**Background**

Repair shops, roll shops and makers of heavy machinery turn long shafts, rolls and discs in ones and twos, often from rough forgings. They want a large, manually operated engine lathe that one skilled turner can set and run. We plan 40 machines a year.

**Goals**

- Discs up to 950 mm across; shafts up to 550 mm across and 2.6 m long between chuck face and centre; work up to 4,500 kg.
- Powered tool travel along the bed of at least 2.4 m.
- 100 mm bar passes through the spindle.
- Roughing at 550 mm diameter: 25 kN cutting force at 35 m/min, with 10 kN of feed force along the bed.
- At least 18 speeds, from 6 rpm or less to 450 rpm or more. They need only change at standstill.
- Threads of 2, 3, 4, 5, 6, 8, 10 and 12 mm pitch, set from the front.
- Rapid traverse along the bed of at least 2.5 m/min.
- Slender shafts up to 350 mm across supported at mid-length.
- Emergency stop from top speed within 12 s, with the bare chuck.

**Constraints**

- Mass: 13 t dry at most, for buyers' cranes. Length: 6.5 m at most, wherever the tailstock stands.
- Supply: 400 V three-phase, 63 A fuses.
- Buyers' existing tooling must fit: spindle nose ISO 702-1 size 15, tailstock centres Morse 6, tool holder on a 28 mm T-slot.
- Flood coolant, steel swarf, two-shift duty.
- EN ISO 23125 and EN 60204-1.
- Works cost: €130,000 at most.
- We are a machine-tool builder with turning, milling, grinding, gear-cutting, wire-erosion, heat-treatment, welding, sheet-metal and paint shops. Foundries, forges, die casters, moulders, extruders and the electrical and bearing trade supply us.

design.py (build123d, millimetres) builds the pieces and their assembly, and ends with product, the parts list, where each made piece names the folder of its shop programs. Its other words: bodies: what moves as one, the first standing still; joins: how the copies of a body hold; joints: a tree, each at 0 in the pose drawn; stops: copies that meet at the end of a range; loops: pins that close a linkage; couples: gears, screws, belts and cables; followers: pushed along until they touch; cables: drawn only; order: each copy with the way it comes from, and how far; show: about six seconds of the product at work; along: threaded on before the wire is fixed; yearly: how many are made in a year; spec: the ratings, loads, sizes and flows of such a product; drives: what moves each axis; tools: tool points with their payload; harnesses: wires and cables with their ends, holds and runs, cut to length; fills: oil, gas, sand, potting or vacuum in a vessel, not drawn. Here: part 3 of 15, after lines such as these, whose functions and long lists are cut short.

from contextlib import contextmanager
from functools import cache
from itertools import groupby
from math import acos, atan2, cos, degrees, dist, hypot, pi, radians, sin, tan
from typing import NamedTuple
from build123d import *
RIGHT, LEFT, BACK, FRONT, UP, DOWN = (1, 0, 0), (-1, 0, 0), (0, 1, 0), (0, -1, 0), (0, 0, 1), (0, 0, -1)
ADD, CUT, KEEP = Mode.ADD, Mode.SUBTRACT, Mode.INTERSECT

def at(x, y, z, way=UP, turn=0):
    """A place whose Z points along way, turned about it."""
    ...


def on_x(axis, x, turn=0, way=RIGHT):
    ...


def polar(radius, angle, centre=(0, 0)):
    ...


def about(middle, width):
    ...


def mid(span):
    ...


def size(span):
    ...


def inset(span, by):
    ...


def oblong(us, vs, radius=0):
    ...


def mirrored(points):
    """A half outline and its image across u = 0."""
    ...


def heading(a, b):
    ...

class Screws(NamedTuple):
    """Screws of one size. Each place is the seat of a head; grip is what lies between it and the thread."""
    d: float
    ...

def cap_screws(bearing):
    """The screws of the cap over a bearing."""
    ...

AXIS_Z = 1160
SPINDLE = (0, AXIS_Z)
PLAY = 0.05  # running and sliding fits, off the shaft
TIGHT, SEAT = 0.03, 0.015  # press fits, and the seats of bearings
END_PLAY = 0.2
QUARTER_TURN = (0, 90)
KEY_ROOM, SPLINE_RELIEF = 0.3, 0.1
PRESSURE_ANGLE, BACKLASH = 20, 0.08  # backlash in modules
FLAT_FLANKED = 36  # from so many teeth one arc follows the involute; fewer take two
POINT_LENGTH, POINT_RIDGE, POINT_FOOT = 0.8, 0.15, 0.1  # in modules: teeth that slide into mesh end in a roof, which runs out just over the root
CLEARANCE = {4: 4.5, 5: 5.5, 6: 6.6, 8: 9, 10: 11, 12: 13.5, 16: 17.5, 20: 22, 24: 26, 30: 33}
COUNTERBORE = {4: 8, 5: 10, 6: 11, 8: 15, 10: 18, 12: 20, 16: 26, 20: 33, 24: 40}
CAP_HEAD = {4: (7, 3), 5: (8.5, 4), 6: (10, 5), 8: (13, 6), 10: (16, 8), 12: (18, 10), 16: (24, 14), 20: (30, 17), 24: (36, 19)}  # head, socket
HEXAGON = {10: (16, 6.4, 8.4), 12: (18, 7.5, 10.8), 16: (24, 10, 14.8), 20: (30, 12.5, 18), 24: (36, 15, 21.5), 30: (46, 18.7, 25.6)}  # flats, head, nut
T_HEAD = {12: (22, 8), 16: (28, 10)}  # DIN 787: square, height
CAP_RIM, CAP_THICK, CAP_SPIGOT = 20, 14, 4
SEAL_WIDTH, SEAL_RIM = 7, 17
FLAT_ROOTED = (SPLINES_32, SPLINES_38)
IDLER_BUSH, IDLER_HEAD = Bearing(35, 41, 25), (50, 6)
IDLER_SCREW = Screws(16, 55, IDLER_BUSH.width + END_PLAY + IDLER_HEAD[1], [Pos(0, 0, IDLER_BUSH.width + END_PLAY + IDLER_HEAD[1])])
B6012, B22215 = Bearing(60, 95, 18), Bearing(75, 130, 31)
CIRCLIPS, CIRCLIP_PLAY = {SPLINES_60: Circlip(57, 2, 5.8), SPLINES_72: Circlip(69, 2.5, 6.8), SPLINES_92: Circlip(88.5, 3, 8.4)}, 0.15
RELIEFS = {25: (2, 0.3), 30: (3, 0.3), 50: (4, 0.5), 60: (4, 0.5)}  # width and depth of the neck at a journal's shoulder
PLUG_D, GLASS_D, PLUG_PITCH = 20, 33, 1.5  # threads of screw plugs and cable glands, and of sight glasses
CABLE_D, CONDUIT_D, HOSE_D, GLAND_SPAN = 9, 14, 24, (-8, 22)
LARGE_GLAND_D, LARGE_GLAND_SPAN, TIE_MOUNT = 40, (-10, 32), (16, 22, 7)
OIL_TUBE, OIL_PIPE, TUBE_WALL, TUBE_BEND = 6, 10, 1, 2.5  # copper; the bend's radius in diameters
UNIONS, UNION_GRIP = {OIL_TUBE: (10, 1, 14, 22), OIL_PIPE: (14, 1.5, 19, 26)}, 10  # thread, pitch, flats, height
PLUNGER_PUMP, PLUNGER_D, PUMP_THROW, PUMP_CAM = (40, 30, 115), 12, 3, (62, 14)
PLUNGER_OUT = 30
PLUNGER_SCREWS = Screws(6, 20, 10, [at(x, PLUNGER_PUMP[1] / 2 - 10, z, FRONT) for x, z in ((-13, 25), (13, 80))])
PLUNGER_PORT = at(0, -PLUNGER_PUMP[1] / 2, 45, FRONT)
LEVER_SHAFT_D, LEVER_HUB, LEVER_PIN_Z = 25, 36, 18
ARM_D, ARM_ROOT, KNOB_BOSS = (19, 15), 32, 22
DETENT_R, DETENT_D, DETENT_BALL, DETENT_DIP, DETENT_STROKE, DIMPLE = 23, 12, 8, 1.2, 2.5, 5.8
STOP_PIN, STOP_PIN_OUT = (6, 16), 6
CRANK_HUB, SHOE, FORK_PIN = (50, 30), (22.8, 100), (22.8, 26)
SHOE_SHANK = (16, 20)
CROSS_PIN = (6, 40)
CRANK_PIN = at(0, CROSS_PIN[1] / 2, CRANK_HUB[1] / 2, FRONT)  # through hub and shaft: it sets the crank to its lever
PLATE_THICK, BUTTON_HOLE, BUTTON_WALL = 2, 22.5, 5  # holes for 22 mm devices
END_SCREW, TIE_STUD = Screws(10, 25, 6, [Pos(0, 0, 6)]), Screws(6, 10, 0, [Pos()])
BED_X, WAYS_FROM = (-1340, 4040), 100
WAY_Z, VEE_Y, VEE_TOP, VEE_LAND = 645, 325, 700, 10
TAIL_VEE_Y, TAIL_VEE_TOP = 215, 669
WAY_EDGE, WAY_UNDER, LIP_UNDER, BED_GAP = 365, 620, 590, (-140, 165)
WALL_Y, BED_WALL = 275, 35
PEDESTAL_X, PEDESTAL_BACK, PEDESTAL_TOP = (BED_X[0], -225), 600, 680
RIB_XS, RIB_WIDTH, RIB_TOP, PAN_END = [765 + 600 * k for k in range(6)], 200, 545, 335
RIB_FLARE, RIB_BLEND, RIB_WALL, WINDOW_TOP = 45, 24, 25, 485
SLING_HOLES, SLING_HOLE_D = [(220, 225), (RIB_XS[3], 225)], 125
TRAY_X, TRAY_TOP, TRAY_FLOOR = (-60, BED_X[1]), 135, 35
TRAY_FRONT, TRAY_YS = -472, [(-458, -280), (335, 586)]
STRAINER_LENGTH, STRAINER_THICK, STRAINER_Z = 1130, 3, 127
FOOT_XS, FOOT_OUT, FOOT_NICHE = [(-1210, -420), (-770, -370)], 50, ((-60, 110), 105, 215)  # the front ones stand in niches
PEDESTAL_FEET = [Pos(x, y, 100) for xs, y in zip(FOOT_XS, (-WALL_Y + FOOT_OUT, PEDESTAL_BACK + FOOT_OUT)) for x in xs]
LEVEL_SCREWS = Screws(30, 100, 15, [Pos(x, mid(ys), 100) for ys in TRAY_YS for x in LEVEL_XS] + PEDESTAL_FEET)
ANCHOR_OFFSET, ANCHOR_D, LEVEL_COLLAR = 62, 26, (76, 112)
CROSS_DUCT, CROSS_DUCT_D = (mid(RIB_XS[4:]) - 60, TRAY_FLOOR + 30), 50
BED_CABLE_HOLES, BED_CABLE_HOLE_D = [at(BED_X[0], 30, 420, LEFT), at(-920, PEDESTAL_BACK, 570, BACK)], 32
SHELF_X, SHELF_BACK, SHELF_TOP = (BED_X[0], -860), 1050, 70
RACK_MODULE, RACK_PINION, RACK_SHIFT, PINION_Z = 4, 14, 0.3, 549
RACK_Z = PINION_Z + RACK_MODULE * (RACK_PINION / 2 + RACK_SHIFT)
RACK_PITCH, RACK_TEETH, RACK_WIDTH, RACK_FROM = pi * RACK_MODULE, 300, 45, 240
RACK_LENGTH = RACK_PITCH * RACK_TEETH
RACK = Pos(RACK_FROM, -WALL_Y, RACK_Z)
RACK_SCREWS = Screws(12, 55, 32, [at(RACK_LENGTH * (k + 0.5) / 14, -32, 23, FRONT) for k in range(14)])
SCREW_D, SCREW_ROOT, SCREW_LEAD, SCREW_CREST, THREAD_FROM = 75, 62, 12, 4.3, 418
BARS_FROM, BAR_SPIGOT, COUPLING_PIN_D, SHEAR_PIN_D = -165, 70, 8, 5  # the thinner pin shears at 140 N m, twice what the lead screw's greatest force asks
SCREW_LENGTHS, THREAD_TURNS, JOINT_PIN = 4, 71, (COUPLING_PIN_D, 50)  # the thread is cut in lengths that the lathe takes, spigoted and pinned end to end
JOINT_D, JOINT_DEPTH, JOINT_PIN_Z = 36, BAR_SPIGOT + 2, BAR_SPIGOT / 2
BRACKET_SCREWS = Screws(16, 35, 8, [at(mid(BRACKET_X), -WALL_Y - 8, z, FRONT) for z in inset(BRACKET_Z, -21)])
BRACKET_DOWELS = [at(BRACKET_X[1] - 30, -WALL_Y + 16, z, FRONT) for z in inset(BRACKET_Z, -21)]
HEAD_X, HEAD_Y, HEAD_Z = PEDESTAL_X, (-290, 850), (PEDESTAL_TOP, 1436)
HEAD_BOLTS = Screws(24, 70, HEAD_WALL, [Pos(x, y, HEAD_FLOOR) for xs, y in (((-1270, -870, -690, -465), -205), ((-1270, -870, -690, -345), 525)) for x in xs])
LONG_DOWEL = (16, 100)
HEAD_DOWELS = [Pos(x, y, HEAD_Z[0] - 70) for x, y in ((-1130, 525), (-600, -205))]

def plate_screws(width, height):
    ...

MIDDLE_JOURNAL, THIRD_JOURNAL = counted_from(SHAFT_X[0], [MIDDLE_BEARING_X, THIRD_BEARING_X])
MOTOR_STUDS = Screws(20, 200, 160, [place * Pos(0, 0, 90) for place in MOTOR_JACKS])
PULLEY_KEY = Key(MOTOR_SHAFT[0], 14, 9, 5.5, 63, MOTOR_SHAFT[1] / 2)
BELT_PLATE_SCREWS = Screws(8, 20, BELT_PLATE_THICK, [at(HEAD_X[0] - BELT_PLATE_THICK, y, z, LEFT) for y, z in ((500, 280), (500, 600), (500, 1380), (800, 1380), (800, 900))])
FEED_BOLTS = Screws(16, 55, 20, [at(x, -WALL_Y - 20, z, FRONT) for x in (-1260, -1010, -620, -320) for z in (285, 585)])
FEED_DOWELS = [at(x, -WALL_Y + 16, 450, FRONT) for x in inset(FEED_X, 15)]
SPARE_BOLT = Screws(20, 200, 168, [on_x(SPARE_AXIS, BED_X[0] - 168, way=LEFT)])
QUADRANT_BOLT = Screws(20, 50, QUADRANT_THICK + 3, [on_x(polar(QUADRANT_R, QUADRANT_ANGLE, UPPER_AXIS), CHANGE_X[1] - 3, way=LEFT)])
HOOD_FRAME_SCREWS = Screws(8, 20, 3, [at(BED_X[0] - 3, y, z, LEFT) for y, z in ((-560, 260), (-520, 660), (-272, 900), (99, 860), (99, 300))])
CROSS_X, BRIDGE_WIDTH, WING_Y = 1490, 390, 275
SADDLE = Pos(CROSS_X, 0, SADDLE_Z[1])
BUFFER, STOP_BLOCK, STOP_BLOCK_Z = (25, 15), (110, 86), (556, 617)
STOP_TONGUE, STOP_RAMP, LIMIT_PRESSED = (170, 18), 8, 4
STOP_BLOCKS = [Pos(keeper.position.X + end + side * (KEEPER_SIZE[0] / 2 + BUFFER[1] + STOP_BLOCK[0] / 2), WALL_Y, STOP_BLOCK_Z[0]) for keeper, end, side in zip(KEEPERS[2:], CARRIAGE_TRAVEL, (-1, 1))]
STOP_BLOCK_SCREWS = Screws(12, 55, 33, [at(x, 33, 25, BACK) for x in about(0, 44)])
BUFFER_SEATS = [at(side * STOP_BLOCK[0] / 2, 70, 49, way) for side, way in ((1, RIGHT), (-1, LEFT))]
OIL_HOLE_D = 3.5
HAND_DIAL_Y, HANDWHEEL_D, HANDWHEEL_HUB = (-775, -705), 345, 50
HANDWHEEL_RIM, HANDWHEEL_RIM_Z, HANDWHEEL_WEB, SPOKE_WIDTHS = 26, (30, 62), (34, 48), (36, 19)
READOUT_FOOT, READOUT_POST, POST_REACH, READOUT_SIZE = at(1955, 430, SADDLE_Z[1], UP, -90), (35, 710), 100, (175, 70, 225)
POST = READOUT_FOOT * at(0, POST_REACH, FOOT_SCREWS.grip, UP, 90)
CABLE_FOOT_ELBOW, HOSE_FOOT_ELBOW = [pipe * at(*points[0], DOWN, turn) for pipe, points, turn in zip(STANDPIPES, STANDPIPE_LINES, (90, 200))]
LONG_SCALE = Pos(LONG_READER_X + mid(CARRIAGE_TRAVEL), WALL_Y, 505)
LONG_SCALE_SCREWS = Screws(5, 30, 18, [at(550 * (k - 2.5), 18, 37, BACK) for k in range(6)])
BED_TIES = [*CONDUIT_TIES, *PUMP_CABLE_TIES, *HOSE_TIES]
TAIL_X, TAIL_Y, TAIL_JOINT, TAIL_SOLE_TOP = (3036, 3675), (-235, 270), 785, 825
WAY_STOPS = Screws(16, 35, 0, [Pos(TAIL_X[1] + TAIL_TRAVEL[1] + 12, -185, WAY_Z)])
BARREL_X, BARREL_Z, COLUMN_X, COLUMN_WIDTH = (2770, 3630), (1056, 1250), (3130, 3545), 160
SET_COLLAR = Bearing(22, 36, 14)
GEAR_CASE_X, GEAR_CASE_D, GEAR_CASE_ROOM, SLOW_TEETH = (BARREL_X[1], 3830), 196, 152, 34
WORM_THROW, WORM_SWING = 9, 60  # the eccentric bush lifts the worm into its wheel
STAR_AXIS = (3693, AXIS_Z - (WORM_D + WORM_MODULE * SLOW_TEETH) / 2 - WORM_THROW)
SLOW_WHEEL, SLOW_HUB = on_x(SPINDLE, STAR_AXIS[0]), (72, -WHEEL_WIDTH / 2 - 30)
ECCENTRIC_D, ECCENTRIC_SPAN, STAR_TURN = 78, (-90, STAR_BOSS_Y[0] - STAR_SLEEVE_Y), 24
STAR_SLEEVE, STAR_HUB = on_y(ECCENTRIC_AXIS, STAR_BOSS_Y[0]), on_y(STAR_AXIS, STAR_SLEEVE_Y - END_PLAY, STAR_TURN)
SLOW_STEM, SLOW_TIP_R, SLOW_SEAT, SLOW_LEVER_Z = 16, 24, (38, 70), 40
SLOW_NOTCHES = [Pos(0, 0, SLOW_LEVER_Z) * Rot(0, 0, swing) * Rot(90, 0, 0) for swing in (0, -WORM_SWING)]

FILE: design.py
SLOW_SLOT_FLOOR = polar(ECCENTRIC_D / 2, WORM_SWING / 2 + 90 - degrees(acos(SLOW_STEM / ECCENTRIC_D)))[0] - PLAY
SLOW_LEVER = STAR_SLEEVE * SLOW_NOTCHES[0] * Pos(0, 0, SLOW_TIP_R)
TAIL_WHEEL_TURN = -100
TAIL_WHEEL = on_x(SPINDLE, GEAR_CASE_X[1] + END_PLAY, TAIL_WHEEL_TURN)
QUILL_SCREW_SPAN = (3030 - TAIL_WHEEL.position.X, 3460 - TAIL_WHEEL.position.X)
SLOW_KEY = PULLEY_KEY._replace(d=45, z=STAR_AXIS[0] - 16 - TAIL_WHEEL.position.X)
SLOW_SCREW = at(0, (SLOW_KEY.d - PLAY) / 2 + 8, SLOW_HUB[1] + 15, BACK)
OILER = (8, 10)  # DIN 3410 F
BARREL_OILERS, CASE_OILER = [Pos(x, 0, BARREL_Z[1]) for x in (2930, 3300)], Pos(STAR_AXIS[0], 0, AXIS_Z + GEAR_CASE_D / 2)
TAIL_GRIP = Pos((HANDWHEEL_D - HANDWHEEL_RIM) / 2, 0, HANDWHEEL_RIM_Z[1])
TRAVERSE_AXIS, TRAVERSE_WIDTH, TRAVERSE_Y, TRAVERSE_CRANK, TRAVERSE_ARM = (3540, PINION_Z), 90, (-505, -415), 172, (12, 28)
TRAVERSE_PHASE = (90 - degrees((RACK_FROM + RACK_PITCH / 2 - TRAVERSE_AXIS[0]) / (RACK_MODULE * RACK_PINION / 2))) % (360 / RACK_PINION)
TRAVERSE = Pos(TRAVERSE_AXIS[0], TAIL_Y[0], PINION_Z)
TRAVERSE_CORE, TRAVERSE_CORE_WIDTH = [(-480, 590), (-480, 690), (-420, 755), (-290, 755), (-290, 690), (-390, 590)], 40
TRAVERSE_SCREWS = Screws(12, 35, 16, [at(x, TAIL_Y[0] - 16, z, FRONT) for x in about(TRAVERSE_AXIS[0], 54) for z in (689, 711)])

# ---------------------------------------------------------------- Sizes: rests

REST_QUILL, REST_TIP, REST_THREAD, REST_KEYWAY = (60, 250), (20, 30, 14), (20, 4), (17, 200)  # Tr 20 x 4
REST_NUT, REST_KEYWAY_FLOOR, REST_SQUARE = (REST_QUILL[1] - 45, REST_QUILL[1]), REST_QUILL[0] / 2 - 5.5, (11, 24)
REST_PLATE, REST_COLLAR, REST_NECK, REST_SCREW_LENGTH = ((80, 104), 20), 8, SET_COLLAR.bore, 240
REST_PLATE_SCREWS = Screws(10, 25, 10, [Pos(x, y, 10) for x in about(0, 54) for y in about(0, 78)])  # they bear 135 kN
STEADY, STEADY_THICK, STEADY_RING, STEADY_BOSS, STEADY_TIP = Pos(2392, *SPINDLE), 112, (205, 280), (112, 483), 80
STEADY_TRAVEL, STEADY_QUILL_TRAVEL, FOLLOW_QUILL_TRAVEL = [POST.position.X + (READOUT_POST[0] + STEADY_THICK) / 2 - STEADY.position.X, 343], [-60, 123], [-60, 92]
STEADY_SPREAD = 120
STEADY_ARMS = [Rot(k * STEADY_SPREAD, 0, 0) for k in (0, 1, -1)]
STEADY_HINGE, STEADY_LATCH, STEADY_LUG = (296, 5), (-305, -95), 30
STEADY_BOLT = Screws(20, 200, 165, [Pos(0, 0, LIP_UNDER + 165 - AXIS_Z)])
STEADY_FOOT_TOP, SWING_NUT_TURNS = 725 - AXIS_Z, 15
STEADY_FOOT_X, STEADY_RIB_Y = (-190, 62), (178, 206)
STEADY_HANDLE = Rot(60, 0, 0) * Pos(0, 0, STEADY_RING[1] - 25)
FOLLOW_BASE, FOLLOW_BASE_SIZE = at(3968, -828, 0, UP, -88), (480, 480, 100)
FOLLOW_CENTRE = (-268, 385)
FOLLOW = FOLLOW_BASE * Pos(0, *FOLLOW_CENTRE)
# In use the base slides onto the rear of the saddle's dovetail in place of the chip cover, with its centre on the spindle's axis, and two bolts draw its ears onto pads of the saddle.
# The cross slide and its covered scale run in under it until the tool block comes up to the axis
FOLLOW_OFFSET = 24
FOLLOW_SEAT = Pos(CROSS_X + FOLLOW_OFFSET, -FOLLOW_CENTRE[0], AXIS_Z - FOLLOW_CENTRE[1])
FOLLOW_WAY, FOLLOW_HOLLOW = FOLLOW_SEAT.inverse() * SADDLE, (about(-FOLLOW_OFFSET, 190), (40, 200))
FOLLOW_TUNNEL, FOLLOW_GROOVE, FOLLOW_PAD = (424, 60), 72, 70
FOLLOW_EAR_SCREWS = Screws(20, 65, 30, [Pos(x, 180, 30) for x in about(0, 536)])
FOLLOW_THICK, FOLLOW_THROAT, FOLLOW_BOSS, FOLLOW_TIP, FOLLOW_FOOT = 84, 145, (108, 440), 70, 36
FOLLOW_WEB, FOLLOW_RIM, FOLLOW_BLEND, FOLLOW_LEG = 30, 28, 13, (-44, 385)
FOLLOW_ARMS, FOLLOW_UNDER = [Rot(13, 0, 0), Rot(-90, 0, 0)], Rot(180, 0, 0)
FOLLOW_SLOT, FOLLOW_SLOT_YS = (18, 30, 18, 30), (-174, 174)  # T-slot 18
FOLLOW_BOLTS = Screws(16, 80, FOLLOW_SLOT[2] + FOLLOW_FOOT, [at(x, y, FOLLOW_BASE_SIZE[2] - FOLLOW_SLOT[2], DOWN) for x, y in ((-68, FOLLOW_SLOT_YS[0]), (68, FOLLOW_SLOT_YS[0]), (0, FOLLOW_SLOT_YS[1]))])
GUIDE_R, UNDER_GUIDE_R, GUIDE_SEAT, QUILL_BOLT = 160, 195, 55, (12, 35)  # the quill's guide screw, beyond its tip and off its axis
QUILL_LOCK = at(REST_KEYWAY_FLOOR + QUILL_BOLT[1], 0, GUIDE_R, RIGHT)  # tightened on the keyway's floor, it locks the quill
STEADY_GUIDES = [STEADY * STEADY_ARMS[k] * Pos(0, 0, STEADY_TIP) * QUILL_LOCK for k in (1, 2, 0)]
FOLLOW_GUIDES = [FOLLOW * arm * Pos(0, 0, FOLLOW_TIP) * QUILL_LOCK for arm in FOLLOW_ARMS] + [FOLLOW * FOLLOW_UNDER * at((REST_QUILL[0] - PLAY) / 2 + QUILL_BOLT[1], 0, UNDER_GUIDE_R, RIGHT)]

# The large welded steady that stands behind the bed
LARGE, LARGE_SPAN, LARGE_BASE, LARGE_BEAM = Pos(835, 1290, 0), 1170, (200, 120, 10), (100, 100, 8)
LARGE_EAVES, LARGE_RIDGE, LARGE_CENTRE, LARGE_BLOCK = 760, 1205, 535, (104, 190)
LARGE_SIDES = [LARGE, LARGE * Rot(0, 0, 180)]
LARGE_ARM, LARGE_TOP_ARM, LARGE_QUILL, LARGE_TIP = Pos(0, 0, LARGE_CENTRE) * Rot(0, 126, 0), Pos(0, 0, LARGE_CENTRE), (64, 305), 245
LARGE_ARMS = [LARGE * LARGE_TOP_ARM, *[side * LARGE_ARM for side in LARGE_SIDES]]
LARGE_TIPS = [arm * Pos(0, 0, LARGE_TIP) for arm in LARGE_ARMS]
LARGE_BOLT_R, LARGE_SCREW = 520, (16, 100)
LARGE_BOLTS = [arm * at(0, LARGE_QUILL[0] / 2 + QUILL_BOLT[1], LARGE_BOLT_R, BACK) for arm in LARGE_ARMS]
LIFT_AWAY = 1800  # a crane takes the two rests that stand on the floor

# ---------------------------------------------------------------- Features

PLANES = {"x": (Plane.YZ, 1), "y": (Plane.XZ, -1), "z": (Plane.XY, 1)}
WAITING = []


@contextmanager
def in_runs():
    """Features that follow each other in one mode go on together, which is faster on a piece with many faces."""
    WAITING.append([])
    yield
    for mode, run in groupby(WAITING.pop(), lambda feature: feature[0]):
        add([solid for _, solid in run], clean=False, mode=mode)


def apply(feature, mode=ADD):
    """Adds a feature to the piece, or cuts it away, at each of the present locations."""
    if WAITING:
        WAITING[-1] += [(mode, place * solid) for place in Locations(Pos()) for solid in feature.solids()]
    else:
        add(feature, clean=False, mode=mode)


def datum(place):
    """Lets a piece be drawn in the machine's sizes around its own origin at place."""
    return Locations(place.inverse())


def outline(points):
    """A closed sketch through corners (u, v) or (u, v, radius)."""
    if sum(a[0] * b[1] - b[0] * a[1] for a, b in zip(points, [*points[1:], points[0]])) < 0:
        points = points[::-1]
    with BuildSketch() as sketch:
        Polygon(*[point[:2] for point in points], align=None)
        for radius, corners in groupby((point for point in points if len(point) > 2 and point[2]), lambda point: point[2]):
            fillet([min(sketch.vertices(), key=lambda vertex: dist((vertex.X, vertex.Y), (u, v))) for u, v, _ in corners], radius)
    return sketch.sketch


def disc(d, centre=(0, 0)):
    with BuildSketch() as sketch, Locations(centre):
        Circle(d / 2)
    return sketch.sketch


def hexagon(flats):
    with BuildSketch() as sketch:
        RegularPolygon(flats / 2, 6, major_radius=False)
    return sketch.sketch


def slot(a, b, width):
    with BuildSketch() as sketch, Locations(((a[0] + b[0]) / 2, (a[1] + b[1]) / 2)):
        SlotCenterToCenter(dist(a, b), width, rotation=heading(a, b))
    return sketch.sketch


def arc_slot(radius, angles, width, centre=(0, 0)):
    with BuildSketch() as sketch:
        SlotArc(Edge.make_three_point_arc(*[polar(radius, angle, centre) for angle in (angles[0], mid(angles), angles[1])]), width)
    return sketch.sketch


def folded(points, thick):
    """The section of a sheet that lies left of the line through points, bent at an inside radius of one thickness."""
    ways = [heading(a, b) for a, b in zip(points, points[1:])]
    near, far = [points[0]], [polar(thick, ways[0] + 90, points[0])]
    for corner, before, after in zip(points[1:], ways, ways[1:]):
        turn = (after - before + 180) % 360 - 180
        near.append((*corner, 2 * thick if turn > 0 else thick))
        far.append((*polar(thick / cos(radians(turn / 2)), before + 90 + turn / 2, corner), thick if turn > 0 else 2 * thick))
    return [*near, points[-1], polar(thick, ways[-1] + 90, points[-1]), *far[::-1]]


def prism(axis, section, span, mode=ADD, blend=0, draft=0):
    """Extrudes a sketch or a list of corners over a span of an axis; blend rounds the edges of both ends."""
    plane, sign = PLANES[axis]
    sketch = outline(section) if isinstance(section, list) else section
    feature = extrude(plane.offset(sign * span[0]) * sketch, size(span), dir=plane.z_dir * sign, taper=draft, clean=isinstance(section, list), mode=Mode.PRIVATE)
    apply(feature.fillet(blend, feature.faces().filter_by(plane).edges()) if blend else feature, mode)


def block(xs, ys, zs, radius=0, mode=ADD, blend=0, draft=0):
    prism("z", oblong(xs, ys, radius), zs, mode, blend, draft)


def rod(axis, centre, d, span, mode=ADD, blend=0):
    prism(axis, disc(d, centre), span, mode, blend)


def bore(d, span):
    rod("z", (0, 0), d, span, CUT)


def spun(profile, mode=ADD):
    """Revolves corners (r, z) or (r, z, radius) about Z."""
    apply(revolve(Plane.XZ * outline(profile), Axis.Z, mode=Mode.PRIVATE).clean(), mode)


def turned(start, steps, hole=0, edge=0.5):
    """Revolves steps (diameter, up to z) that begin at start, with chamfered ends."""
    profile, z = [], start
    for d, end in steps:
        profile += [(d / 2, z), (d / 2, end)]
        z = end
    first, last = profile[0][0], profile[-1][0]
    profile = [(first - edge, start), (first, start + edge), *profile[1:-1], (last, z - edge), (last - edge, z)]
    inside = [(hole / 2 + edge, z), (hole / 2, z - edge), (hole / 2, start + edge), (hole / 2 + edge, start)] if hole else [(0, z), (0, start)]
    spun(profile + inside)


def web_recess(radii, face, floor, corner=5):
    """A ring-shaped recess in the face of a wheel, with bevelled corners."""
    (inner, outer), knee = radii, floor + corner * (1 if face > floor else -1)
    spun([(inner, face), (outer, face), (outer, knee), (outer - corner, floor), (inner + corner, floor), (inner, knee)], CUT)


def ball(centre, d, mode=ADD):
    with BuildPart() as feature, Locations(centre):
        Sphere(d / 2)
    apply(feature.part, mode)


def pipe(points, d, bend, wall=0):
    """Sweeps a rod or tube through points, with bends of one radius."""
    with BuildPart() as feature:
        with BuildLine() as path:
            FilletPolyline(*points, radius=bend) if len(points) > 2 else Line(*points)
        with BuildSketch(Plane(points[0], z_dir=Vector(points[1]) - Vector(points[0]))):
            Circle(d / 2)
            if wall:
                Circle(d / 2 - wall, mode=CUT)
        sweep(path=path.wire())
    apply(feature.part)


def pan(width, height, depth, thick, flange=0):
    """A sheet on z = 0 with its four sides folded up, and flanges on the two upright ones: outward, or inward if negative."""
    for axis, across, along, lip in (("y", width, height, flange), ("x", height, width, 0)):
        line = [(-across / 2, depth), (-across / 2, 0), (across / 2, 0), (across / 2, depth)]
        if lip:
            top = depth - thick * (lip > 0)
            line = [(-across / 2 - lip, top), (-across / 2, top), *line[1:3], (across / 2, top), (across / 2 + lip, top)]
        prism(axis, folded(line, thick), about(0, along - 4 * thick))


def terminals(*rows):
    """The mouths that take the wires."""
    for row in rows:
        with Locations(*row.places.values()):
            bore(row.d, (-2 * row.d, 0))


def stop_peg(radius, span):
    rod("z", (radius, 0), 3, span)


def stop_slot(radius, span):
    """Lets the peg make a quarter turn."""
    prism("z", arc_slot(radius, QUARTER_TURN, 3 + 2 * PLAY), span, CUT)


def drilled(screws, sink=0):
    """Clearance holes, counterbored by sink."""
    with Locations(*screws.places):
        bore(CLEARANCE[screws.d], (-screws.grip, 0))
        if sink:
            bore(COUNTERBORE[screws.d], (0, sink))


def tapped(screws):
    with Locations(*screws.places):
        bore(screws.d, (-screws.length - screws.d / 2, -screws.grip))


def oiler_seat(place, depth):
    with Locations(place):
        bore(OILER[0], (-OILER[1], 0))
        bore(OIL_HOLE_D, (-depth, 0))


def one_tooth(module, count, shift=0, backlash=BACKLASH):
    """The arcs of an involute tooth on +X, from the foot of its first fillet to that of the next tooth."""
    pitch, alpha = module * count / 2, radians(PRESSURE_ANGLE)
    base, tip, root = pitch * cos(alpha), pitch + module * (1 + shift), pitch - module * (1.25 - shift)

    def flank(r):
        roll = acos(min(base / r, 1))
        return r, degrees((pi / 2 + 2 * shift * tan(alpha) - backlash) / count + tan(alpha) - alpha - tan(roll) + roll)

    hob = module * (1 - shift / 1.25) ** 2
    rise, run = hob * (0.15 + 6 / count), degrees(hob * (0.2 + 3.5 / count) / root)  # the fillet that the hob leaves
    foot, neck = flank(root + rise)
    knees = (foot, tip) if count >= FLAT_FLANKED else (foot, foot + (tip - foot) / 3, tip)
    side = [[(root, neck + run), (root + 0.3 * rise, neck + 0.4 * run), (foot, neck)], *[[flank(low), flank((low + high) / 2), flank(high)] for low, high in zip(knees, knees[1:])]]
    arcs = [*[[(r, -angle) for r, angle in arc] for arc in side], [(tip, way * flank(tip)[1]) for way in (-1, 0, 1)], *[arc[::-1] for arc in side[::-1]],
            [(root, neck + run), (root, 180 / count), (root, 360 / count - neck - run)]]
    return [Edge.make_three_point_arc(*[polar(*point) for point in arc]) for arc in arcs]


def all_round(shapes, count):
    return [Rot(0, 0, 360 * k / count) * shape for k in range(count) for shape in shapes]


@cache
def teeth(module, count, shift=0, backlash=BACKLASH):
    """The section of a gear with a tooth on +X."""
    return Face(Wire(all_round(one_tooth(module, count, shift, backlash), count)))


def toothed(section, span, twist=0):
    """Adds a rim of teeth along Z, slanted by twist."""
    apply(loft([Pos(0, 0, z) * Rot(0, 0, turn) * section for z, turn in zip(span, about(0, twist))], ruled=True, mode=Mode.PRIVATE))

def rim_of_teeth(module, count, span, pointed):
    """The faces all round a rim whose teeth are pointed at those ends that pointed names, and its outline at both ends."""
    arcs, length = one_tooth(module, count), POINT_LENGTH * module
    foot, tip = module * (count / 2 - 1.25 + POINT_FOOT), module * (count / 2 + 2)
    with BuildPart() as sector:
        prism("z", Face(Wire([*arcs, Edge.make_line(arcs[-1] @ 1, (0, 0)), Edge.make_line((0, 0), arcs[0] @ 0)])), span)
        for z, inward in zip(span, (1, -1)):
            if z in pointed:
                with BuildPart(mode=CUT):
                    for side in (-1, 1):
                        prism("x", [(side * POINT_RIDGE * module / 2, z), (side * 2 * module, z), (side * 2 * module, z + inward * 2 * length)], (foot - module, tip))
                    prism("y", [(foot, z), (tip, z), (tip, z + inward * (tip - foot))], about(0, 4 * module), KEEP)

    def outside(shapes):
        return [shape for shape in shapes if all(hypot(corner.X, corner.Y) > module for corner in shape.vertices())]

    ends = sector.faces().filter_by(Plane.XY).sort_by(Axis.Z)
    return all_round(outside(sector.faces()), count), {z: Wire(all_round(outside(end.edges()), count)) for z, end in zip(span, ends)}


def hob(blank, module, rims, pointed=()):
    """Gives teeth to the rims (teeth, from, to) of a blank on which they are turned to their pitch circles."""
    skin, outlines = [], {}
    for count, *span in rims:
        faces, ends = rim_of_teeth(module, count, span, pointed)
        skin += faces
        outlines |= {(module * count, z): wire for z, wire in ends.items()}
    for face in blank.faces():
        if face.geom_type == GeomType.PLANE:
            outer, *inner = [outlines.get((round(wire.length / pi, 3), round((wire @ 0).Z, 3)), wire) for wire in (face.outer_wire(), *face.inner_wires())]
            skin.append(Face(outer, inner))
        elif round(2 * (face.radius or 0), 3) not in [d for d, _ in outlines]:
            skin.append(face)
    blank.part = Part([Solid(Shell(skin))])


@cache
def broach_section(splines):
    with BuildSketch() as section:
        with PolarLocations(splines.major / 4, splines.count, 90):
            Rectangle(splines.major / 2 + 2, splines.width)
        Circle(splines.major / 2, mode=KEEP)
        Circle(splines.minor / 2)
    return section.sketch


def splined_hole(splines, span, turn=0):
    """A broached hole with a groove on +Y, turned by turn."""
    prism("z", Rot(0, 0, turn) * broach_section(splines), span, CUT)


def spline_flutes(splines, span, turn=0):
    """Mills the flutes between the splines of a shaft."""
    with BuildSketch() as section:
        Circle(splines.major / 2 + 1)
        if splines in FLAT_ROOTED:
            RegularPolygon(splines.minor / 2 - SPLINE_RELIEF, splines.count, rotation=90 + turn + 180 / splines.count, mode=CUT)  # flat roots
        else:
            Circle(splines.minor / 2 - SPLINE_RELIEF, mode=CUT)
        with PolarLocations(splines.major / 2, splines.count, 90 + turn):
            Rectangle(splines.major / 2, splines.width - PLAY, mode=CUT)
    prism("z", section.sketch, span, CUT)


def key_section(key):
    return slot(((key.width - key.length) / 2, 0), ((key.length - key.width) / 2, 0), key.width)


def keyseat(key):
    with Locations(key.place):
        prism("z", key_section(key), (0, key.height), CUT)


def keyway(key, span, turn=0):
    with Locations(Rot(0, 0, turn)):
        block(about(0, key.width), (0, key.d / 2 - key.depth + key.height + KEY_ROOM), span, mode=CUT)


@cache
def one_lead(d, root, lead, crest, flank):
    """One turn of a right-hand thread from z = 0, with a crest on +X there."""
    wide = (lead - crest) / 2 + tan(radians(flank))
    narrow = (lead - crest) / 2 - (d - root) / 2 * tan(radians(flank))
    section = Plane.XZ * outline([(root / 2, -narrow), (d / 2 + 1, -wide), (d / 2 + 1, wide), (root / 2, narrow)])
    with BuildPart() as groove:
        sweep(section, Edge.make_helix(lead, lead, d / 2), is_frenet=True)
    with BuildPart() as one:
        Cylinder(d / 2, lead, align=(Align.CENTER, Align.CENTER, Align.MIN), rotation=(0, 0, 180))
        with Locations((0, 0, -lead / 2), (0, 0, lead / 2)):
            add(groove.part, mode=CUT)
    return one.part


def stacked(lengths, joints):
    """One solid of lengths that meet face to face at the heights in joints."""
    faces, joints = [face for length in lengths for face in length.faces()], {round(z, 3) for z in joints}
    return Solid(Shell([face for face in faces if face.geom_type != GeomType.PLANE or round(face.vertices()[0].Z, 3) not in joints]))


def helix(d, root, lead, crest, flank, turns):
    zs = [lead * k for k in range(turns)]
    return stacked([Pos(0, 0, z) * one_lead(d, root, lead, crest, flank) for z in zs], zs[1:]).fix()


def lever_seat(place, notches, depth):
    """The bore of a lever's shaft, the slot for its stop pin and a dimple for each notch."""
    with Locations(place):
        bore(LEVER_SHAFT_D, (-depth, 0))
        prism("z", arc_slot(DETENT_R, (notches[0], notches[-1]), STOP_PIN[0] + 2 * PLAY), (-STOP_PIN_OUT - 1, 0), CUT)
        with Locations(*[polar(DETENT_R, 180 + notch) for notch in notches]):
            spun([(0, 0), (0, -DIMPLE / 2), (DIMPLE / 2, 0)], CUT)


# ---------------------------------------------------------------- Standard parts


@cache
def make_cap_screw(d, length):
    head, socket = CAP_HEAD[d]
    with BuildPart() as part:
        rod("z", (0, 0), d, (-length, 0))
        rod("z", (0, 0), head, (0, d))
        prism("z", hexagon(socket), (0.45 * d, d), CUT)
    return part.part


@cache
def make_button_screw(d, length):
    with BuildPart() as part:
        spun([(0, -length), (d / 2, -length), (d / 2, 0), (0.9 * d, 0), (0.85 * d, 0.2 * d), (0.4 * d, 0.55 * d), (0, 0.55 * d)])
        prism("z", hexagon(0.62 * d), (0.15 * d, d), CUT)
    return part.part


@cache
def make_hex_bolt(d, length):
    flats, head, _ = HEXAGON[d]
    with BuildPart() as part:
        rod("z", (0, 0), d, (-length, 0))
        prism("z", hexagon(flats), (0, head))
    return part.part


@cache
def make_t_bolt(d, length):
    square, height = T_HEAD[d]
    with BuildPart() as part:
        turned(-length, [(d, 1)])
        block(about(0, square), about(0, square), (0, height), 1)
    return part.part


@cache
def make_nut(d):
    flats, _, height = HEXAGON[d]
    with BuildPart() as part:
        prism("z", hexagon(flats), (0, height))
        spun([(d / 2, 0), (0.48 * flats, 0), (0.6 * flats, 0.07 * flats), (0.6 * flats, height - 0.07 * flats), (0.48 * flats, height), (d / 2, height)], KEEP)
    return part.part


@cache
def make_lock_nut(nut):
    """A slotted nut to DIN 981."""
    with BuildPart() as part:
        turned(0, [(nut.outside, nut.width)], nut.bore)
        with PolarLocations(nut.outside / 2, 4):
            block(about(0, 5), about(0, 5), (0, nut.width), mode=CUT)
    return part.part


@cache
def make_set_screw(d, length):
    with BuildPart() as part:
        turned(-length, [(d, 0)], edge=0.6)
        prism("z", hexagon(d / 2), (-0.4 * length, 0), CUT)
    return part.part


@cache
def make_stud(d, length):
    with BuildPart() as part:
        turned(-length, [(d, 0)], edge=0.6)
    return part.part


@cache
def make_dowel(d, length):
    with BuildPart() as part:
        turned(0, [(d, length)], edge=d / 10)
    return part.part


@cache
def make_ring(hole, outside, width):
    """A washer, bush, spacer or lip seal."""
    with BuildPart() as part:
        spun(oblong((hole / 2, outside / 2), (0, width)))
    return part.part


def race(bearing):
    return bearing.bore + 0.32 * (bearing.outside - bearing.bore)


@cache
def make_inner_ring(bearing):
    return make_ring(bearing.bore, race(bearing), bearing.width)


@cache
def make_outer_ring(bearing):
    return make_ring(race(bearing) + 2 * PLAY, bearing.outside, bearing.width)


@cache
def make_key(key):
    with BuildPart() as part:
        prism("z", key_section(key), (0, key.height))
    return part.part


@cache
def make_knob():
    """A pear knob with an M10 stud."""
    with BuildPart() as part:
        spun([(0, -12), (5, -12), (5, 0), (10, 0), (18, 42), (15, 51), (8, 55), (0, 55)])
    return part.part


@cache
def make_grip():
    """A revolving machine handle with an M10 stud."""
    with BuildPart() as part:
        spun([(0, -14), (5, -14), (5, 0), (9, 0), (9, 14), (13, 105, 6), (0, 105)])
    return part.part


@cache
def make_detent():
    """The body of a ball spring plunger, M12."""
    with BuildPart() as part:
        turned(0.5, [(DETENT_D, 26)])
        bore(DETENT_BALL + PLAY, (0, 19))
        prism("z", hexagon(6), (21, 26), CUT)
    return part.part


@cache
def make_detent_ball():
    with BuildPart() as part:
        ball((0, 0, DETENT_BALL / 2 - DETENT_DIP - END_PLAY), DETENT_BALL)
    return part.part


@cache
def make_sight_glass():
    with BuildPart() as part:
        turned(-14, [(GLASS_D, 0), (46, 9)], edge=1.5)
        bore(30, (6, 9))
    return part.part


def make_oiler():
    """A press-in oiler; its sprung ball is inside."""
    d, length = OILER
    with BuildPart() as part:
        turned(-length, [(d, 0)], 3)
        ball((0, 0, -1.6), 4)
    return part.part


def make_eye_bolt():
    """DIN 580, M16."""
    with BuildPart() as part:
        turned(-27, [(16, 0), (35, 8)], edge=1)
        with Locations(at(0, 0, 33, FRONT)):
            Torus(24.5, 7)
    return part.part


@cache
def make_push_button():
    with BuildPart() as part:
        turned(-40, [(21, -16), (22, 0), (29, 9), (22, 13)], edge=1)
    return part.part


@cache
def make_stop_button():
    with BuildPart() as part:
        turned(-40, [(21, -16), (22, 0), (29, 9), (18, 17), (40, 29)], edge=3)
    return part.part


@cache
def make_circlip(clip):
    outer = clip.groove / 2 + clip.band
    with BuildPart() as part, in_runs():
        rod("z", (-clip.band / 4, 0), 2 * outer - clip.band / 2, (0, clip.thick))
        block((0, outer + 1), about(0, 18), (0, clip.thick), 3)
        bore(clip.groove, (0, clip.thick))
        block((0, outer + 1), about(0, 3), (0, clip.thick), mode=CUT)
        for y in about(0, 10):
            rod("z", (outer - 2.5, y), 2.5, (0, clip.thick), CUT)
    return part.part


@cache
def make_gland(hole):
    """M20 x 1.5."""
    with BuildPart() as part:
        turned(GLAND_SPAN[0], [(PLUG_D, 0), (22, GLAND_SPAN[1])], edge=1)
        prism("z", hexagon(24), (0, 5))
        prism("z", hexagon(24), (9, 17))
        bore(hole, GLAND_SPAN)
    return part.part


@cache
def make_large_gland():
    """M40 x 1.5."""
    with BuildPart() as part:
        turned(LARGE_GLAND_SPAN[0], [(LARGE_GLAND_D, 0), (42, LARGE_GLAND_SPAN[1])], edge=1.5)
        prism("z", hexagon(46), (0, 6))
        prism("z", hexagon(46), (13, 25))
        bore(HOSE_D, LARGE_GLAND_SPAN)
    return part.part


def make_tie_mount():
    """A bridge for a cable tie round what runs along X, on an M6 stud."""
    length, width, height = TIE_MOUNT
    with BuildPart() as part:
        block(about(0, length), about(0, width), (0, height), 3)
        block(about(0, 9), about(0, width), (height - 4.5, height - 2), mode=CUT)
        turned(-TIE_STUD.length, [(TIE_STUD.d, 1)])
    return part.part


@cache
def make_union(d):
    """A straight compression union with a male thread."""
    stud, _, flats, height = UNIONS[d]
    with BuildPart() as part:
        turned(-8, [(stud, height - 1)])
        prism("z", hexagon(flats), (0, 6))
        prism("z", hexagon(flats), (height - UNION_GRIP - 2, height))
        bore(d - 2 * TUBE_WALL, (-8, height))
        bore(d, (height - UNION_GRIP, height))
    return part.part


def make_tee():
    """A compression tee along X, with its branch toward the front."""
    flats, height = UNIONS[OIL_TUBE][2:]
    arms = [at(0, 0, 0, way) for way in (LEFT, RIGHT, FRONT)]
    with BuildPart() as part:
        Box(flats, flats, flats)
        with Locations(*arms):
            rod("z", (0, 0), flats - 3, (0, height - 1))
            prism("z", hexagon(flats), (height - UNION_GRIP - 2, height))
            bore(OIL_TUBE, (height - UNION_GRIP, height))
        rod("x", (0, 0), OIL_TUBE - 2 * TUBE_WALL, about(0, 2 * height), CUT)
        rod("y", (0, 0), OIL_TUBE - 2.5 * TUBE_WALL, (-height, 0), CUT)
    return part.part


def make_plunger_pump():
    """Draws oil through its foot; its spring and two ball valves are inside."""
    width, depth, high = PLUNGER_PUMP
    with BuildPart() as part:
        block(about(0, width), about(0, depth), (0, high), 3)
        bore(PLUNGER_D + PLAY, (high - 40, high))
        bore(6, (0, high))
        with Locations(PLUNGER_PORT):
            bore(UNIONS[OIL_TUBE][0], (-10, 0))
            bore(4, (-depth / 2, 0))
        drilled(PLUNGER_SCREWS, depth)
    return part.part


def make_plunger():
    with BuildPart() as part:
        spun([(0, -25), (PLUNGER_D / 2, -25), (PLUNGER_D / 2, PLUNGER_OUT, 3), (0, PLUNGER_OUT)])
    return part.part


# ---------------------------------------------------------------- Families of made pieces


def bearing_cap(bearing, shaft=0, gap=0):
    """A cap that bears on an outer ring, or stops a gap short of it; with a shaft through it, it carries a lip seal."""
    with BuildPart() as part, in_runs():
        turned(gap - CAP_SPIGOT, [(bearing.outside - PLAY, 0), (bearing.outside + 2 * CAP_RIM, CAP_THICK)], edge=1)
        bore(bearing.outside - 10, (-CAP_SPIGOT, 2))
        if shaft:
            bore(shaft + 1, (0, CAP_THICK))
            bore(shaft + SEAL_RIM, (CAP_THICK - SEAL_WIDTH, CAP_THICK))
        drilled(cap_screws(bearing), CAP_THICK)
    return part.part


def fixed_gear(gear):
    splines = gear.splines
    span = (0, gear.width + splines.hub_length) if gear.hub > 0 else (-splines.hub_length, gear.width)
    with BuildPart() as part:
        turned(span[0], [(splines.hub_d, span[1])])
        with Locations(Rot(0, 0, -gear.phase)):
            rod("y", (0, gear.screw_z), splines.screw, (0, splines.hub_d), CUT)
        rod("z", (0, 0), gear.module * gear.teeth, (0, gear.width))
        splined_hole(splines, span, -gear.phase)
        hob(part, gear.module, [(gear.teeth, 0, gear.width)], gear.pointed)
    return part.part


def plain_gear(module, count, width, hole, key=None, phase=0, pointed=()):
    with BuildPart() as part:
        rod("z", (0, 0), module * count, (0, width))
        bore(hole, (0, width))
        if key:
            keyway(key, (0, width), -phase)
        hob(part, module, [(count, 0, width)], pointed)
    return part.part


def sliding_cluster(cluster):
    ends = [end for _, *span in cluster.rims + cluster.collars for end in span]
    span = (min(ends), max(ends))
    with BuildPart() as part:
        rod("z", (0, 0), cluster.neck, span)
        for d, *collar in cluster.collars:
            rod("z", (0, 0), d, collar)
        for count, *rim in cluster.rims:
            rod("z", (0, 0), cluster.module * count, rim)
        splined_hole(cluster.splines, span)
        hob(part, cluster.module, cluster.rims, cluster.pointed)
    return part.part


def splined_shaft(splines, bearing, length, left=None, right=None, keys=(), pin=None, pinion=None, clips=(), runs=None, middle=MIDDLE_JOURNAL):
    """Splines from z = 0 to length between two journals, or runs (splines, span) beside a middle journal; left and right are ends (diameter, length) beyond the journals."""
    journal = bearing.width
    steps = [(bearing.bore + SEAT, 0), (splines.major - PLAY, length), (bearing.bore + SEAT, length + journal)]
    start = -journal - (left[1] if left else 0)
    if left:
        steps.insert(0, (left[0], -journal))
    if right:
        steps.append((right[0], length + journal + right[1]))
    with BuildPart() as part:
        turned(start, steps, edge=1)
        width, depth = RELIEFS[bearing.bore]
        for zs in ((-width, 0), (length, length + width)):
            spun(oblong((bearing.bore / 2 - depth, splines.major), zs), CUT)
        if runs:
            rod("z", (0, 0), B6012.bore + SEAT, middle)
            for run, span in runs:
                rod("z", (0, 0), run.major - PLAY, span)
        for low, high in clips:
            clip = CIRCLIPS[next((run for run, span in runs or () if span[0] < low < span[1]), splines)]
            for zs in ((low - clip.thick - CIRCLIP_PLAY, low), (high, high + clip.thick + CIRCLIP_PLAY)):
                spun(oblong((clip.groove / 2, splines.major), zs), CUT)
        for run, span in runs or [(splines, (0, length))]:
            spline_flutes(run, span, -pinion[3] if pinion else 0)
        if pinion:
            faces, ends = rim_of_teeth(*pinion[:3], pinion[2][1:])
            apply(Solid(Shell([*faces, *map(Face, ends.values())])))
        if left:
            tapped(END_SCREW.on(at(0, 0, start, DOWN)))
        for key in keys:
            keyseat(key)
        if pin:
            rod("y", (0, pin), SHEAR_PIN_D, about(0, splines.major), CUT)
    return part.part


def lever_hub_holes(depth=LEVER_HUB - 6):
    """The seat for the shaft, its cross pin, the stop pin and the detent."""
    bore(LEVER_SHAFT_D, (0, depth))
    rod("y", (0, LEVER_PIN_Z), 6, about(0, 300), CUT)
    rod("z", (DETENT_R, 0), STOP_PIN[0], (0, STOP_PIN[1] - STOP_PIN_OUT), CUT)
    rod("z", (-DETENT_R, 0), DETENT_D, (0, 100), CUT)


def lever(hub_d, grips):
    """A hub with a straight arm to each knob."""
    with BuildPart() as part, in_runs():
        spun([(0, END_PLAY), (hub_d / 2, END_PLAY), (hub_d / 2, LEVER_HUB - 8), (hub_d / 2 - 10, LEVER_HUB + 8, 6), (0, LEVER_HUB + 8)])
        for grip in grips:
            x, y, z = grip.position
            reach = hypot(x, y)
            with Locations(Rot(0, 0, heading((0, 0), (x, y)))):
                rise = z - KNOB_BOSS / 2 - ARM_ROOT
                with Locations(Pos(0, 0, ARM_ROOT) * Rot(0, 90 - heading((0, 0), (reach, rise)), 0)):
                    spun([(0, 0), (ARM_D[0] / 2, 0), (ARM_D[1] / 2, hypot(reach, rise)), (0, hypot(reach, rise))])
                rod("z", (reach, 0), KNOB_BOSS, (z - KNOB_BOSS, z))
                rod("z", (reach, 0), 10, (z - 16, z), CUT)
        lever_hub_holes()
    return part.part


def lever_shaft(shifters, through=False):
    """Runs inward from a lever's face, with a hole for the lever's pin and one for each crank that it serves; a head holds one that goes through the box in the rear wall."""
    length = (HEAD_Y[1] - 2 if through else shifters[0].crank_y) - shifters[0].face
    with BuildPart() as part:
        turned(-length, [(34, 8 - length)] * through + [(LEVER_SHAFT_D - PLAY, LEVER_HUB - 7)])
        rod("y", (0, LEVER_PIN_Z), CROSS_PIN[0], about(0, CROSS_PIN[1]), CUT)
        for shifter in shifters:
            with datum(shifter.place), Locations(shifter.crank_place * CRANK_PIN):
                bore(CROSS_PIN[0], (0, CROSS_PIN[1]))
    return part.part


def shift_crank(radius):
    hub_d, hub_length = CRANK_HUB
    with BuildSketch() as plan:
        add(slot((0, 0), (radius, 0), 32))
        Circle(hub_d / 2)
        fillet(plan.vertices().filter_by(lambda corner: 0 < corner.X < hub_d / 2), 10)
    with BuildPart() as part, in_runs():
        prism("z", plan.sketch, (0, SHOE_SHANK[1]))
        rod("z", (0, 0), hub_d, (0, hub_length - END_PLAY))
        bore(LEVER_SHAFT_D, (0, hub_length))
        rod("z", (radius, 0), SHOE_SHANK[0], (0, hub_length), CUT)
        rod("y", (0, hub_length / 2), CROSS_PIN[0], about(0, 2 * hub_d), CUT)
    return part.part


def shift_shoe(d, length):
    with BuildPart() as part:
        turned(-length, [(d, 0), (SHOE_SHANK[0] + TIGHT, SHOE_SHANK[1])], edge=1)
    return part.part


@cache
def make_idler_stud():
    with BuildPart() as part:
        turned(0, [(IDLER_BUSH.bore - PLAY, IDLER_BUSH.width + END_PLAY), (IDLER_HEAD[0], IDLER_SCREW.grip)], CLEARANCE[IDLER_SCREW.d])
    return part.part


def end_washer(d):
    with BuildPart() as part:
        turned(0, [(d, END_SCREW.grip)], CLEARANCE[END_SCREW.d], 1)
    return part.part


def chart_plate(width, height):
    with BuildPart() as part:
        block(about(0, width), about(0, height), (0, PLATE_THICK), 4)
        drilled(plate_screws(width, height))
    return part.part


# ---------------------------------------------------------------- Bed


def vee(y, top, foot):
    """The corners of a 90 degree way, from front to back."""
    half = VEE_LAND / 2
    return [(y - half - top + foot, foot), (y - half, top), (y + half, top), (y + half + top - foot, foot)]


def vee_groove(y, top, foot):
    """The corners of the groove that rides on such a way, relieved at its root."""
    first, *_, last = vee(y, top, foot)
    return [first, (y - 4, top + 1), (y - 4, top + 5), (y + 4, top + 5), (y + 4, top + 1), last]


def rib_section(xs, wall=0):
    """An arch that spreads toward the floor, or the core that leaves it a wall."""
    (left, right), top, narrow = inset(xs, wall), RIB_TOP - wall, 22
    return [(left - RIB_FLARE, 0), (right + RIB_FLARE, 0), (right - narrow, top, 82 - wall), (left + narrow, top, 82 - wall)]


def cross_rib(xs):
    """Blended into the walls of both girders."""
    inner = WALL_Y - BED_WALL
    with BuildPart() as rib:
        prism("y", rib_section(xs), (-inner, inner))
        for side in (-1, 1):
            block(inset(xs, -200), sorted((side * inner, side * WALL_Y)), (0, WAY_UNDER))
        fillet([edge for edge in rib.edges() if abs(abs(edge.center().Y) - inner) < 1 and 1 < edge.center().Z <= RIB_TOP + 1 and abs(edge.center().X - mid(xs)) < size(xs) / 2 + RIB_FLARE], RIB_BLEND)
        block(inset(xs, -200), (-inner, inner), (0, WAY_UNDER), mode=KEEP)
    return rib.part


def make_bed():
    inner, vee_foot, haunch = WALL_Y - BED_WALL, 665, 550
    span = (PEDESTAL_X[1], BED_X[1])
    front_girder = [(-WALL_Y, 0), (-WALL_Y, WAY_UNDER), (BED_GAP[0], WAY_UNDER), (BED_GAP[0], LIP_UNDER), (-205, LIP_UNDER), (-inner, haunch - 20), (-inner, 35, 15), (-170, 35), (-170, 0)]
    rear_girder = [(WALL_Y, 0), (WALL_Y, WAY_UNDER), (BED_GAP[1], WAY_UNDER), (BED_GAP[1], LIP_UNDER), (215, LIP_UNDER), (inner, haunch), (inner, 35, 15), (170, 35), (170, 0)]
    front_ways = [(-WAY_EDGE, WAY_UNDER), *vee(-VEE_Y, VEE_TOP, vee_foot), (-285, 655), (-264, 655), (-264, WAY_Z - 4), (-256, WAY_Z - 4), (-256, WAY_Z), (BED_GAP[0], WAY_Z), (BED_GAP[0], WAY_UNDER)]
    rear_ways = [(BED_GAP[1], WAY_UNDER), (BED_GAP[1], WAY_Z), *vee(TAIL_VEE_Y, TAIL_VEE_TOP, WAY_Z), (285, WAY_Z), *vee(VEE_Y, VEE_TOP, vee_foot), (WAY_EDGE, WAY_UNDER)]
    ribs = [(PEDESTAL_X[1] - 100, PAN_END)] + [about(x, RIB_WIDTH) for x in RIB_XS]
    blended_ribs = [cross_rib(xs) for xs in ribs]
    with BuildPart() as part, in_runs():
        for girder, ways in ((front_girder, front_ways), (rear_girder, rear_ways)):
            prism("x", girder, span)
            prism("x", ways, (WAYS_FROM, BED_X[1]))
        # Chips slide down the floor between hollow ribs, and out through the rear wall.
        for left, right in zip(ribs, ribs[1:]):
            low, high = inset((left[1], right[0]), RIB_BLEND + RIB_FLARE - 15), inset((left[1], right[0]), RIB_BLEND - 9)
            prism("y", [*[(x, TRAY_TOP + 10, 20) for x in low], *[(x, WINDOW_TOP, 20) for x in high[::-1]]], (inner - 5, WALL_Y), CUT)
        prism("x", [(-inner, 330), (inner, TRAY_TOP + 10), (inner, TRAY_TOP - 15), (-inner, 305)], span)
        for rib in blended_ribs:
            apply(rib)
        for xs in ribs:
            prism("y", rib_section(xs, RIB_WALL), (-inner, inner), CUT)
        prism("x", [(-inner, 0), (inner, 0), (inner, LIP_UNDER), (215, LIP_UNDER), (215, 470, 60), (-205, 470, 60), (-205, LIP_UNDER), (-inner, LIP_UNDER)], (BED_X[1] - BED_WALL, BED_X[1]))
        # The pedestal under the headstock, and the motor's shelf
        block(PEDESTAL_X, (-WALL_Y, PEDESTAL_BACK), (0, PEDESTAL_TOP))
        block(SHELF_X, (PEDESTAL_BACK, SHELF_BACK), (0, SHELF_TOP))
        for xs in ((PEDESTAL_X[0] + BED_WALL, mid(PEDESTAL_X) - 12), (mid(PEDESTAL_X) + 12, PEDESTAL_X[1] - BED_WALL)):
            block(xs, (-inner, PEDESTAL_BACK - BED_WALL), (0, PEDESTAL_TOP - 55), 30, CUT)
            block(inset(xs, 70), (-140, PEDESTAL_BACK - 140), (0, PEDESTAL_TOP), 60, CUT)
        block(inset(SHELF_X, 58), (PEDESTAL_BACK, SHELF_BACK - 30), (0, SHELF_TOP - 25), 15, CUT)
        # Coolant trays, with a ledge for the strainers and bosses for the levelling screws
        for ys in ((TRAY_FRONT, -WALL_Y), (WALL_Y, PEDESTAL_BACK)):
            block(TRAY_X, ys, (0, TRAY_TOP))
        for ys in TRAY_YS:
            block(inset(TRAY_X, 22), inset(ys, 8), (TRAY_FLOOR, TRAY_TOP), 20, CUT)
            block(inset(TRAY_X, 13), ys, (STRAINER_Z, TRAY_TOP), 10, CUT)
        block(inset(TRAY_X, 30), (WALL_Y, WALL_Y + 44), (0, TRAY_TOP - 30), 10, CUT)
        foot_zs = (-LEVEL_SCREWS.length, -LEVEL_SCREWS.grip)
        with Locations(*PEDESTAL_FEET[2:]):
            block((-45, ANCHOR_OFFSET + 45), about(0, 2 * FOOT_OUT + 30), foot_zs, 15)
        with Locations(*PEDESTAL_FEET[:2]):
            xs, deep, high = FOOT_NICHE
            block(inset(xs, -RIB_WALL), (-FOOT_OUT, deep + RIB_WALL - FOOT_OUT), (foot_zs[0], foot_zs[0] + high + RIB_WALL))
            prism("y", oblong(xs, (foot_zs[1], foot_zs[0] + high), 12), (-FOOT_OUT, deep - FOOT_OUT), CUT)
        with Locations(*LEVEL_SCREWS.places):
            prism("z", slot((0, 0), (ANCHOR_OFFSET, 0), 80), foot_zs)
        # In the trays a collar keeps the coolant from each screw and anchor hole
        with Locations(*LEVEL_SCREWS.places[:-len(PEDESTAL_FEET)]):
            collar_top = STRAINER_Z - 2 - LEVEL_SCREWS.length
            prism("z", slot((0, 0), (ANCHOR_OFFSET, 0), LEVEL_COLLAR[1]), (foot_zs[0], collar_top))
            prism("z", slot((0, 0), (ANCHOR_OFFSET, 0), LEVEL_COLLAR[0]), (foot_zs[1], collar_top), CUT)
        # A duct leads the front tray's coolant to the rear one
        rod("y", CROSS_DUCT, CROSS_DUCT_D + 36, (-inner, TRAY_YS[1][0]))
        rod("y", CROSS_DUCT, CROSS_DUCT_D, (mid(TRAY_YS[0]), mid(TRAY_YS[1])), CUT)
        with Locations(*LEVEL_SCREWS.places):
            rod("z", (ANCHOR_OFFSET, 0), ANCHOR_D, foot_zs, CUT)
        with Locations(*BED_CABLE_HOLES):
            bore(BED_CABLE_HOLE_D, (-BED_WALL, 0))
        for hole in SLING_HOLES:
            rod("y", hole, SLING_HOLE_D, (-WALL_Y, WALL_Y), CUT)
        for screws in (LEVEL_SCREWS, RACK_SCREWS.on(RACK), BRACKET_SCREWS, HEAD_BOLTS, FEED_BOLTS, MOTOR_STUDS, QUADRANT_BOLT, SPARE_BOLT, HOOD_FRAME_SCREWS, BELT_PLATE_SCREWS, WAY_STOPS,
                       STOP_BLOCK_SCREWS.on(*STOP_BLOCKS), LONG_SCALE_SCREWS.on(LONG_SCALE), TIE_STUD.on(*BED_TIES)):
            tapped(screws)
        with Locations(*BRACKET_DOWELS, *FEED_DOWELS):
            bore(12, (0, 20))
        with Locations(*HEAD_DOWELS):
            bore(LONG_DOWEL[0], (0, 80))
    return part.part


def make_stop_block():
    """Carries a buffer for the rear keeper plate; its ramp works the carriage's limit switch."""
    (length, depth), high, (reach, thick) = STOP_BLOCK, size(STOP_BLOCK_Z), STOP_TONGUE
    with BuildPart() as part:
        prism("y", mirrored([(reach / 2 - STOP_RAMP / tan(radians(30)), 0), (reach / 2, STOP_RAMP), (reach / 2, thick), (length / 2, thick, 12), (length / 2, high)]), (0, depth))
        drilled(STOP_BLOCK_SCREWS, depth)
        with Locations(*BUFFER_SEATS):
            bore(6, (-16, 0))
    return part.part


def stud_pad(d, height):
    """A rubber buffer or a pot magnet, with an M6 stud."""
    with BuildPart() as part:
        turned(-10, [(6, 0), (d, height)])
    return part.part


def make_rack():
    lean, half = tan(radians(PRESSURE_ANGLE)) * RACK_MODULE, (RACK_PITCH / 2 + BACKLASH * RACK_MODULE) / 2
    gap = [(-half - lean, -RACK_MODULE), (-half + 1.25 * lean, 1.25 * RACK_MODULE), (half - 1.25 * lean, 1.25 * RACK_MODULE), (half + lean, -RACK_MODULE)]
    toothed = [(RACK_PITCH * (k + 0.5) + x, z) for k in range(RACK_TEETH) for x, z in gap]
    with BuildPart() as part, in_runs():
        prism("y", [(0, -RACK_MODULE), *toothed, (RACK_LENGTH, -RACK_MODULE), (RACK_LENGTH, WAY_UNDER - RACK_Z), (0, WAY_UNDER - RACK_Z)], (-RACK_WIDTH, 0))
        drilled(RACK_SCREWS, 15)
    return part.part


def joint_pin_hole(z):
    rod("y", (0, z + JOINT_PIN_Z), JOINT_PIN[0], about(0, 2 * SCREW_D), CUT)
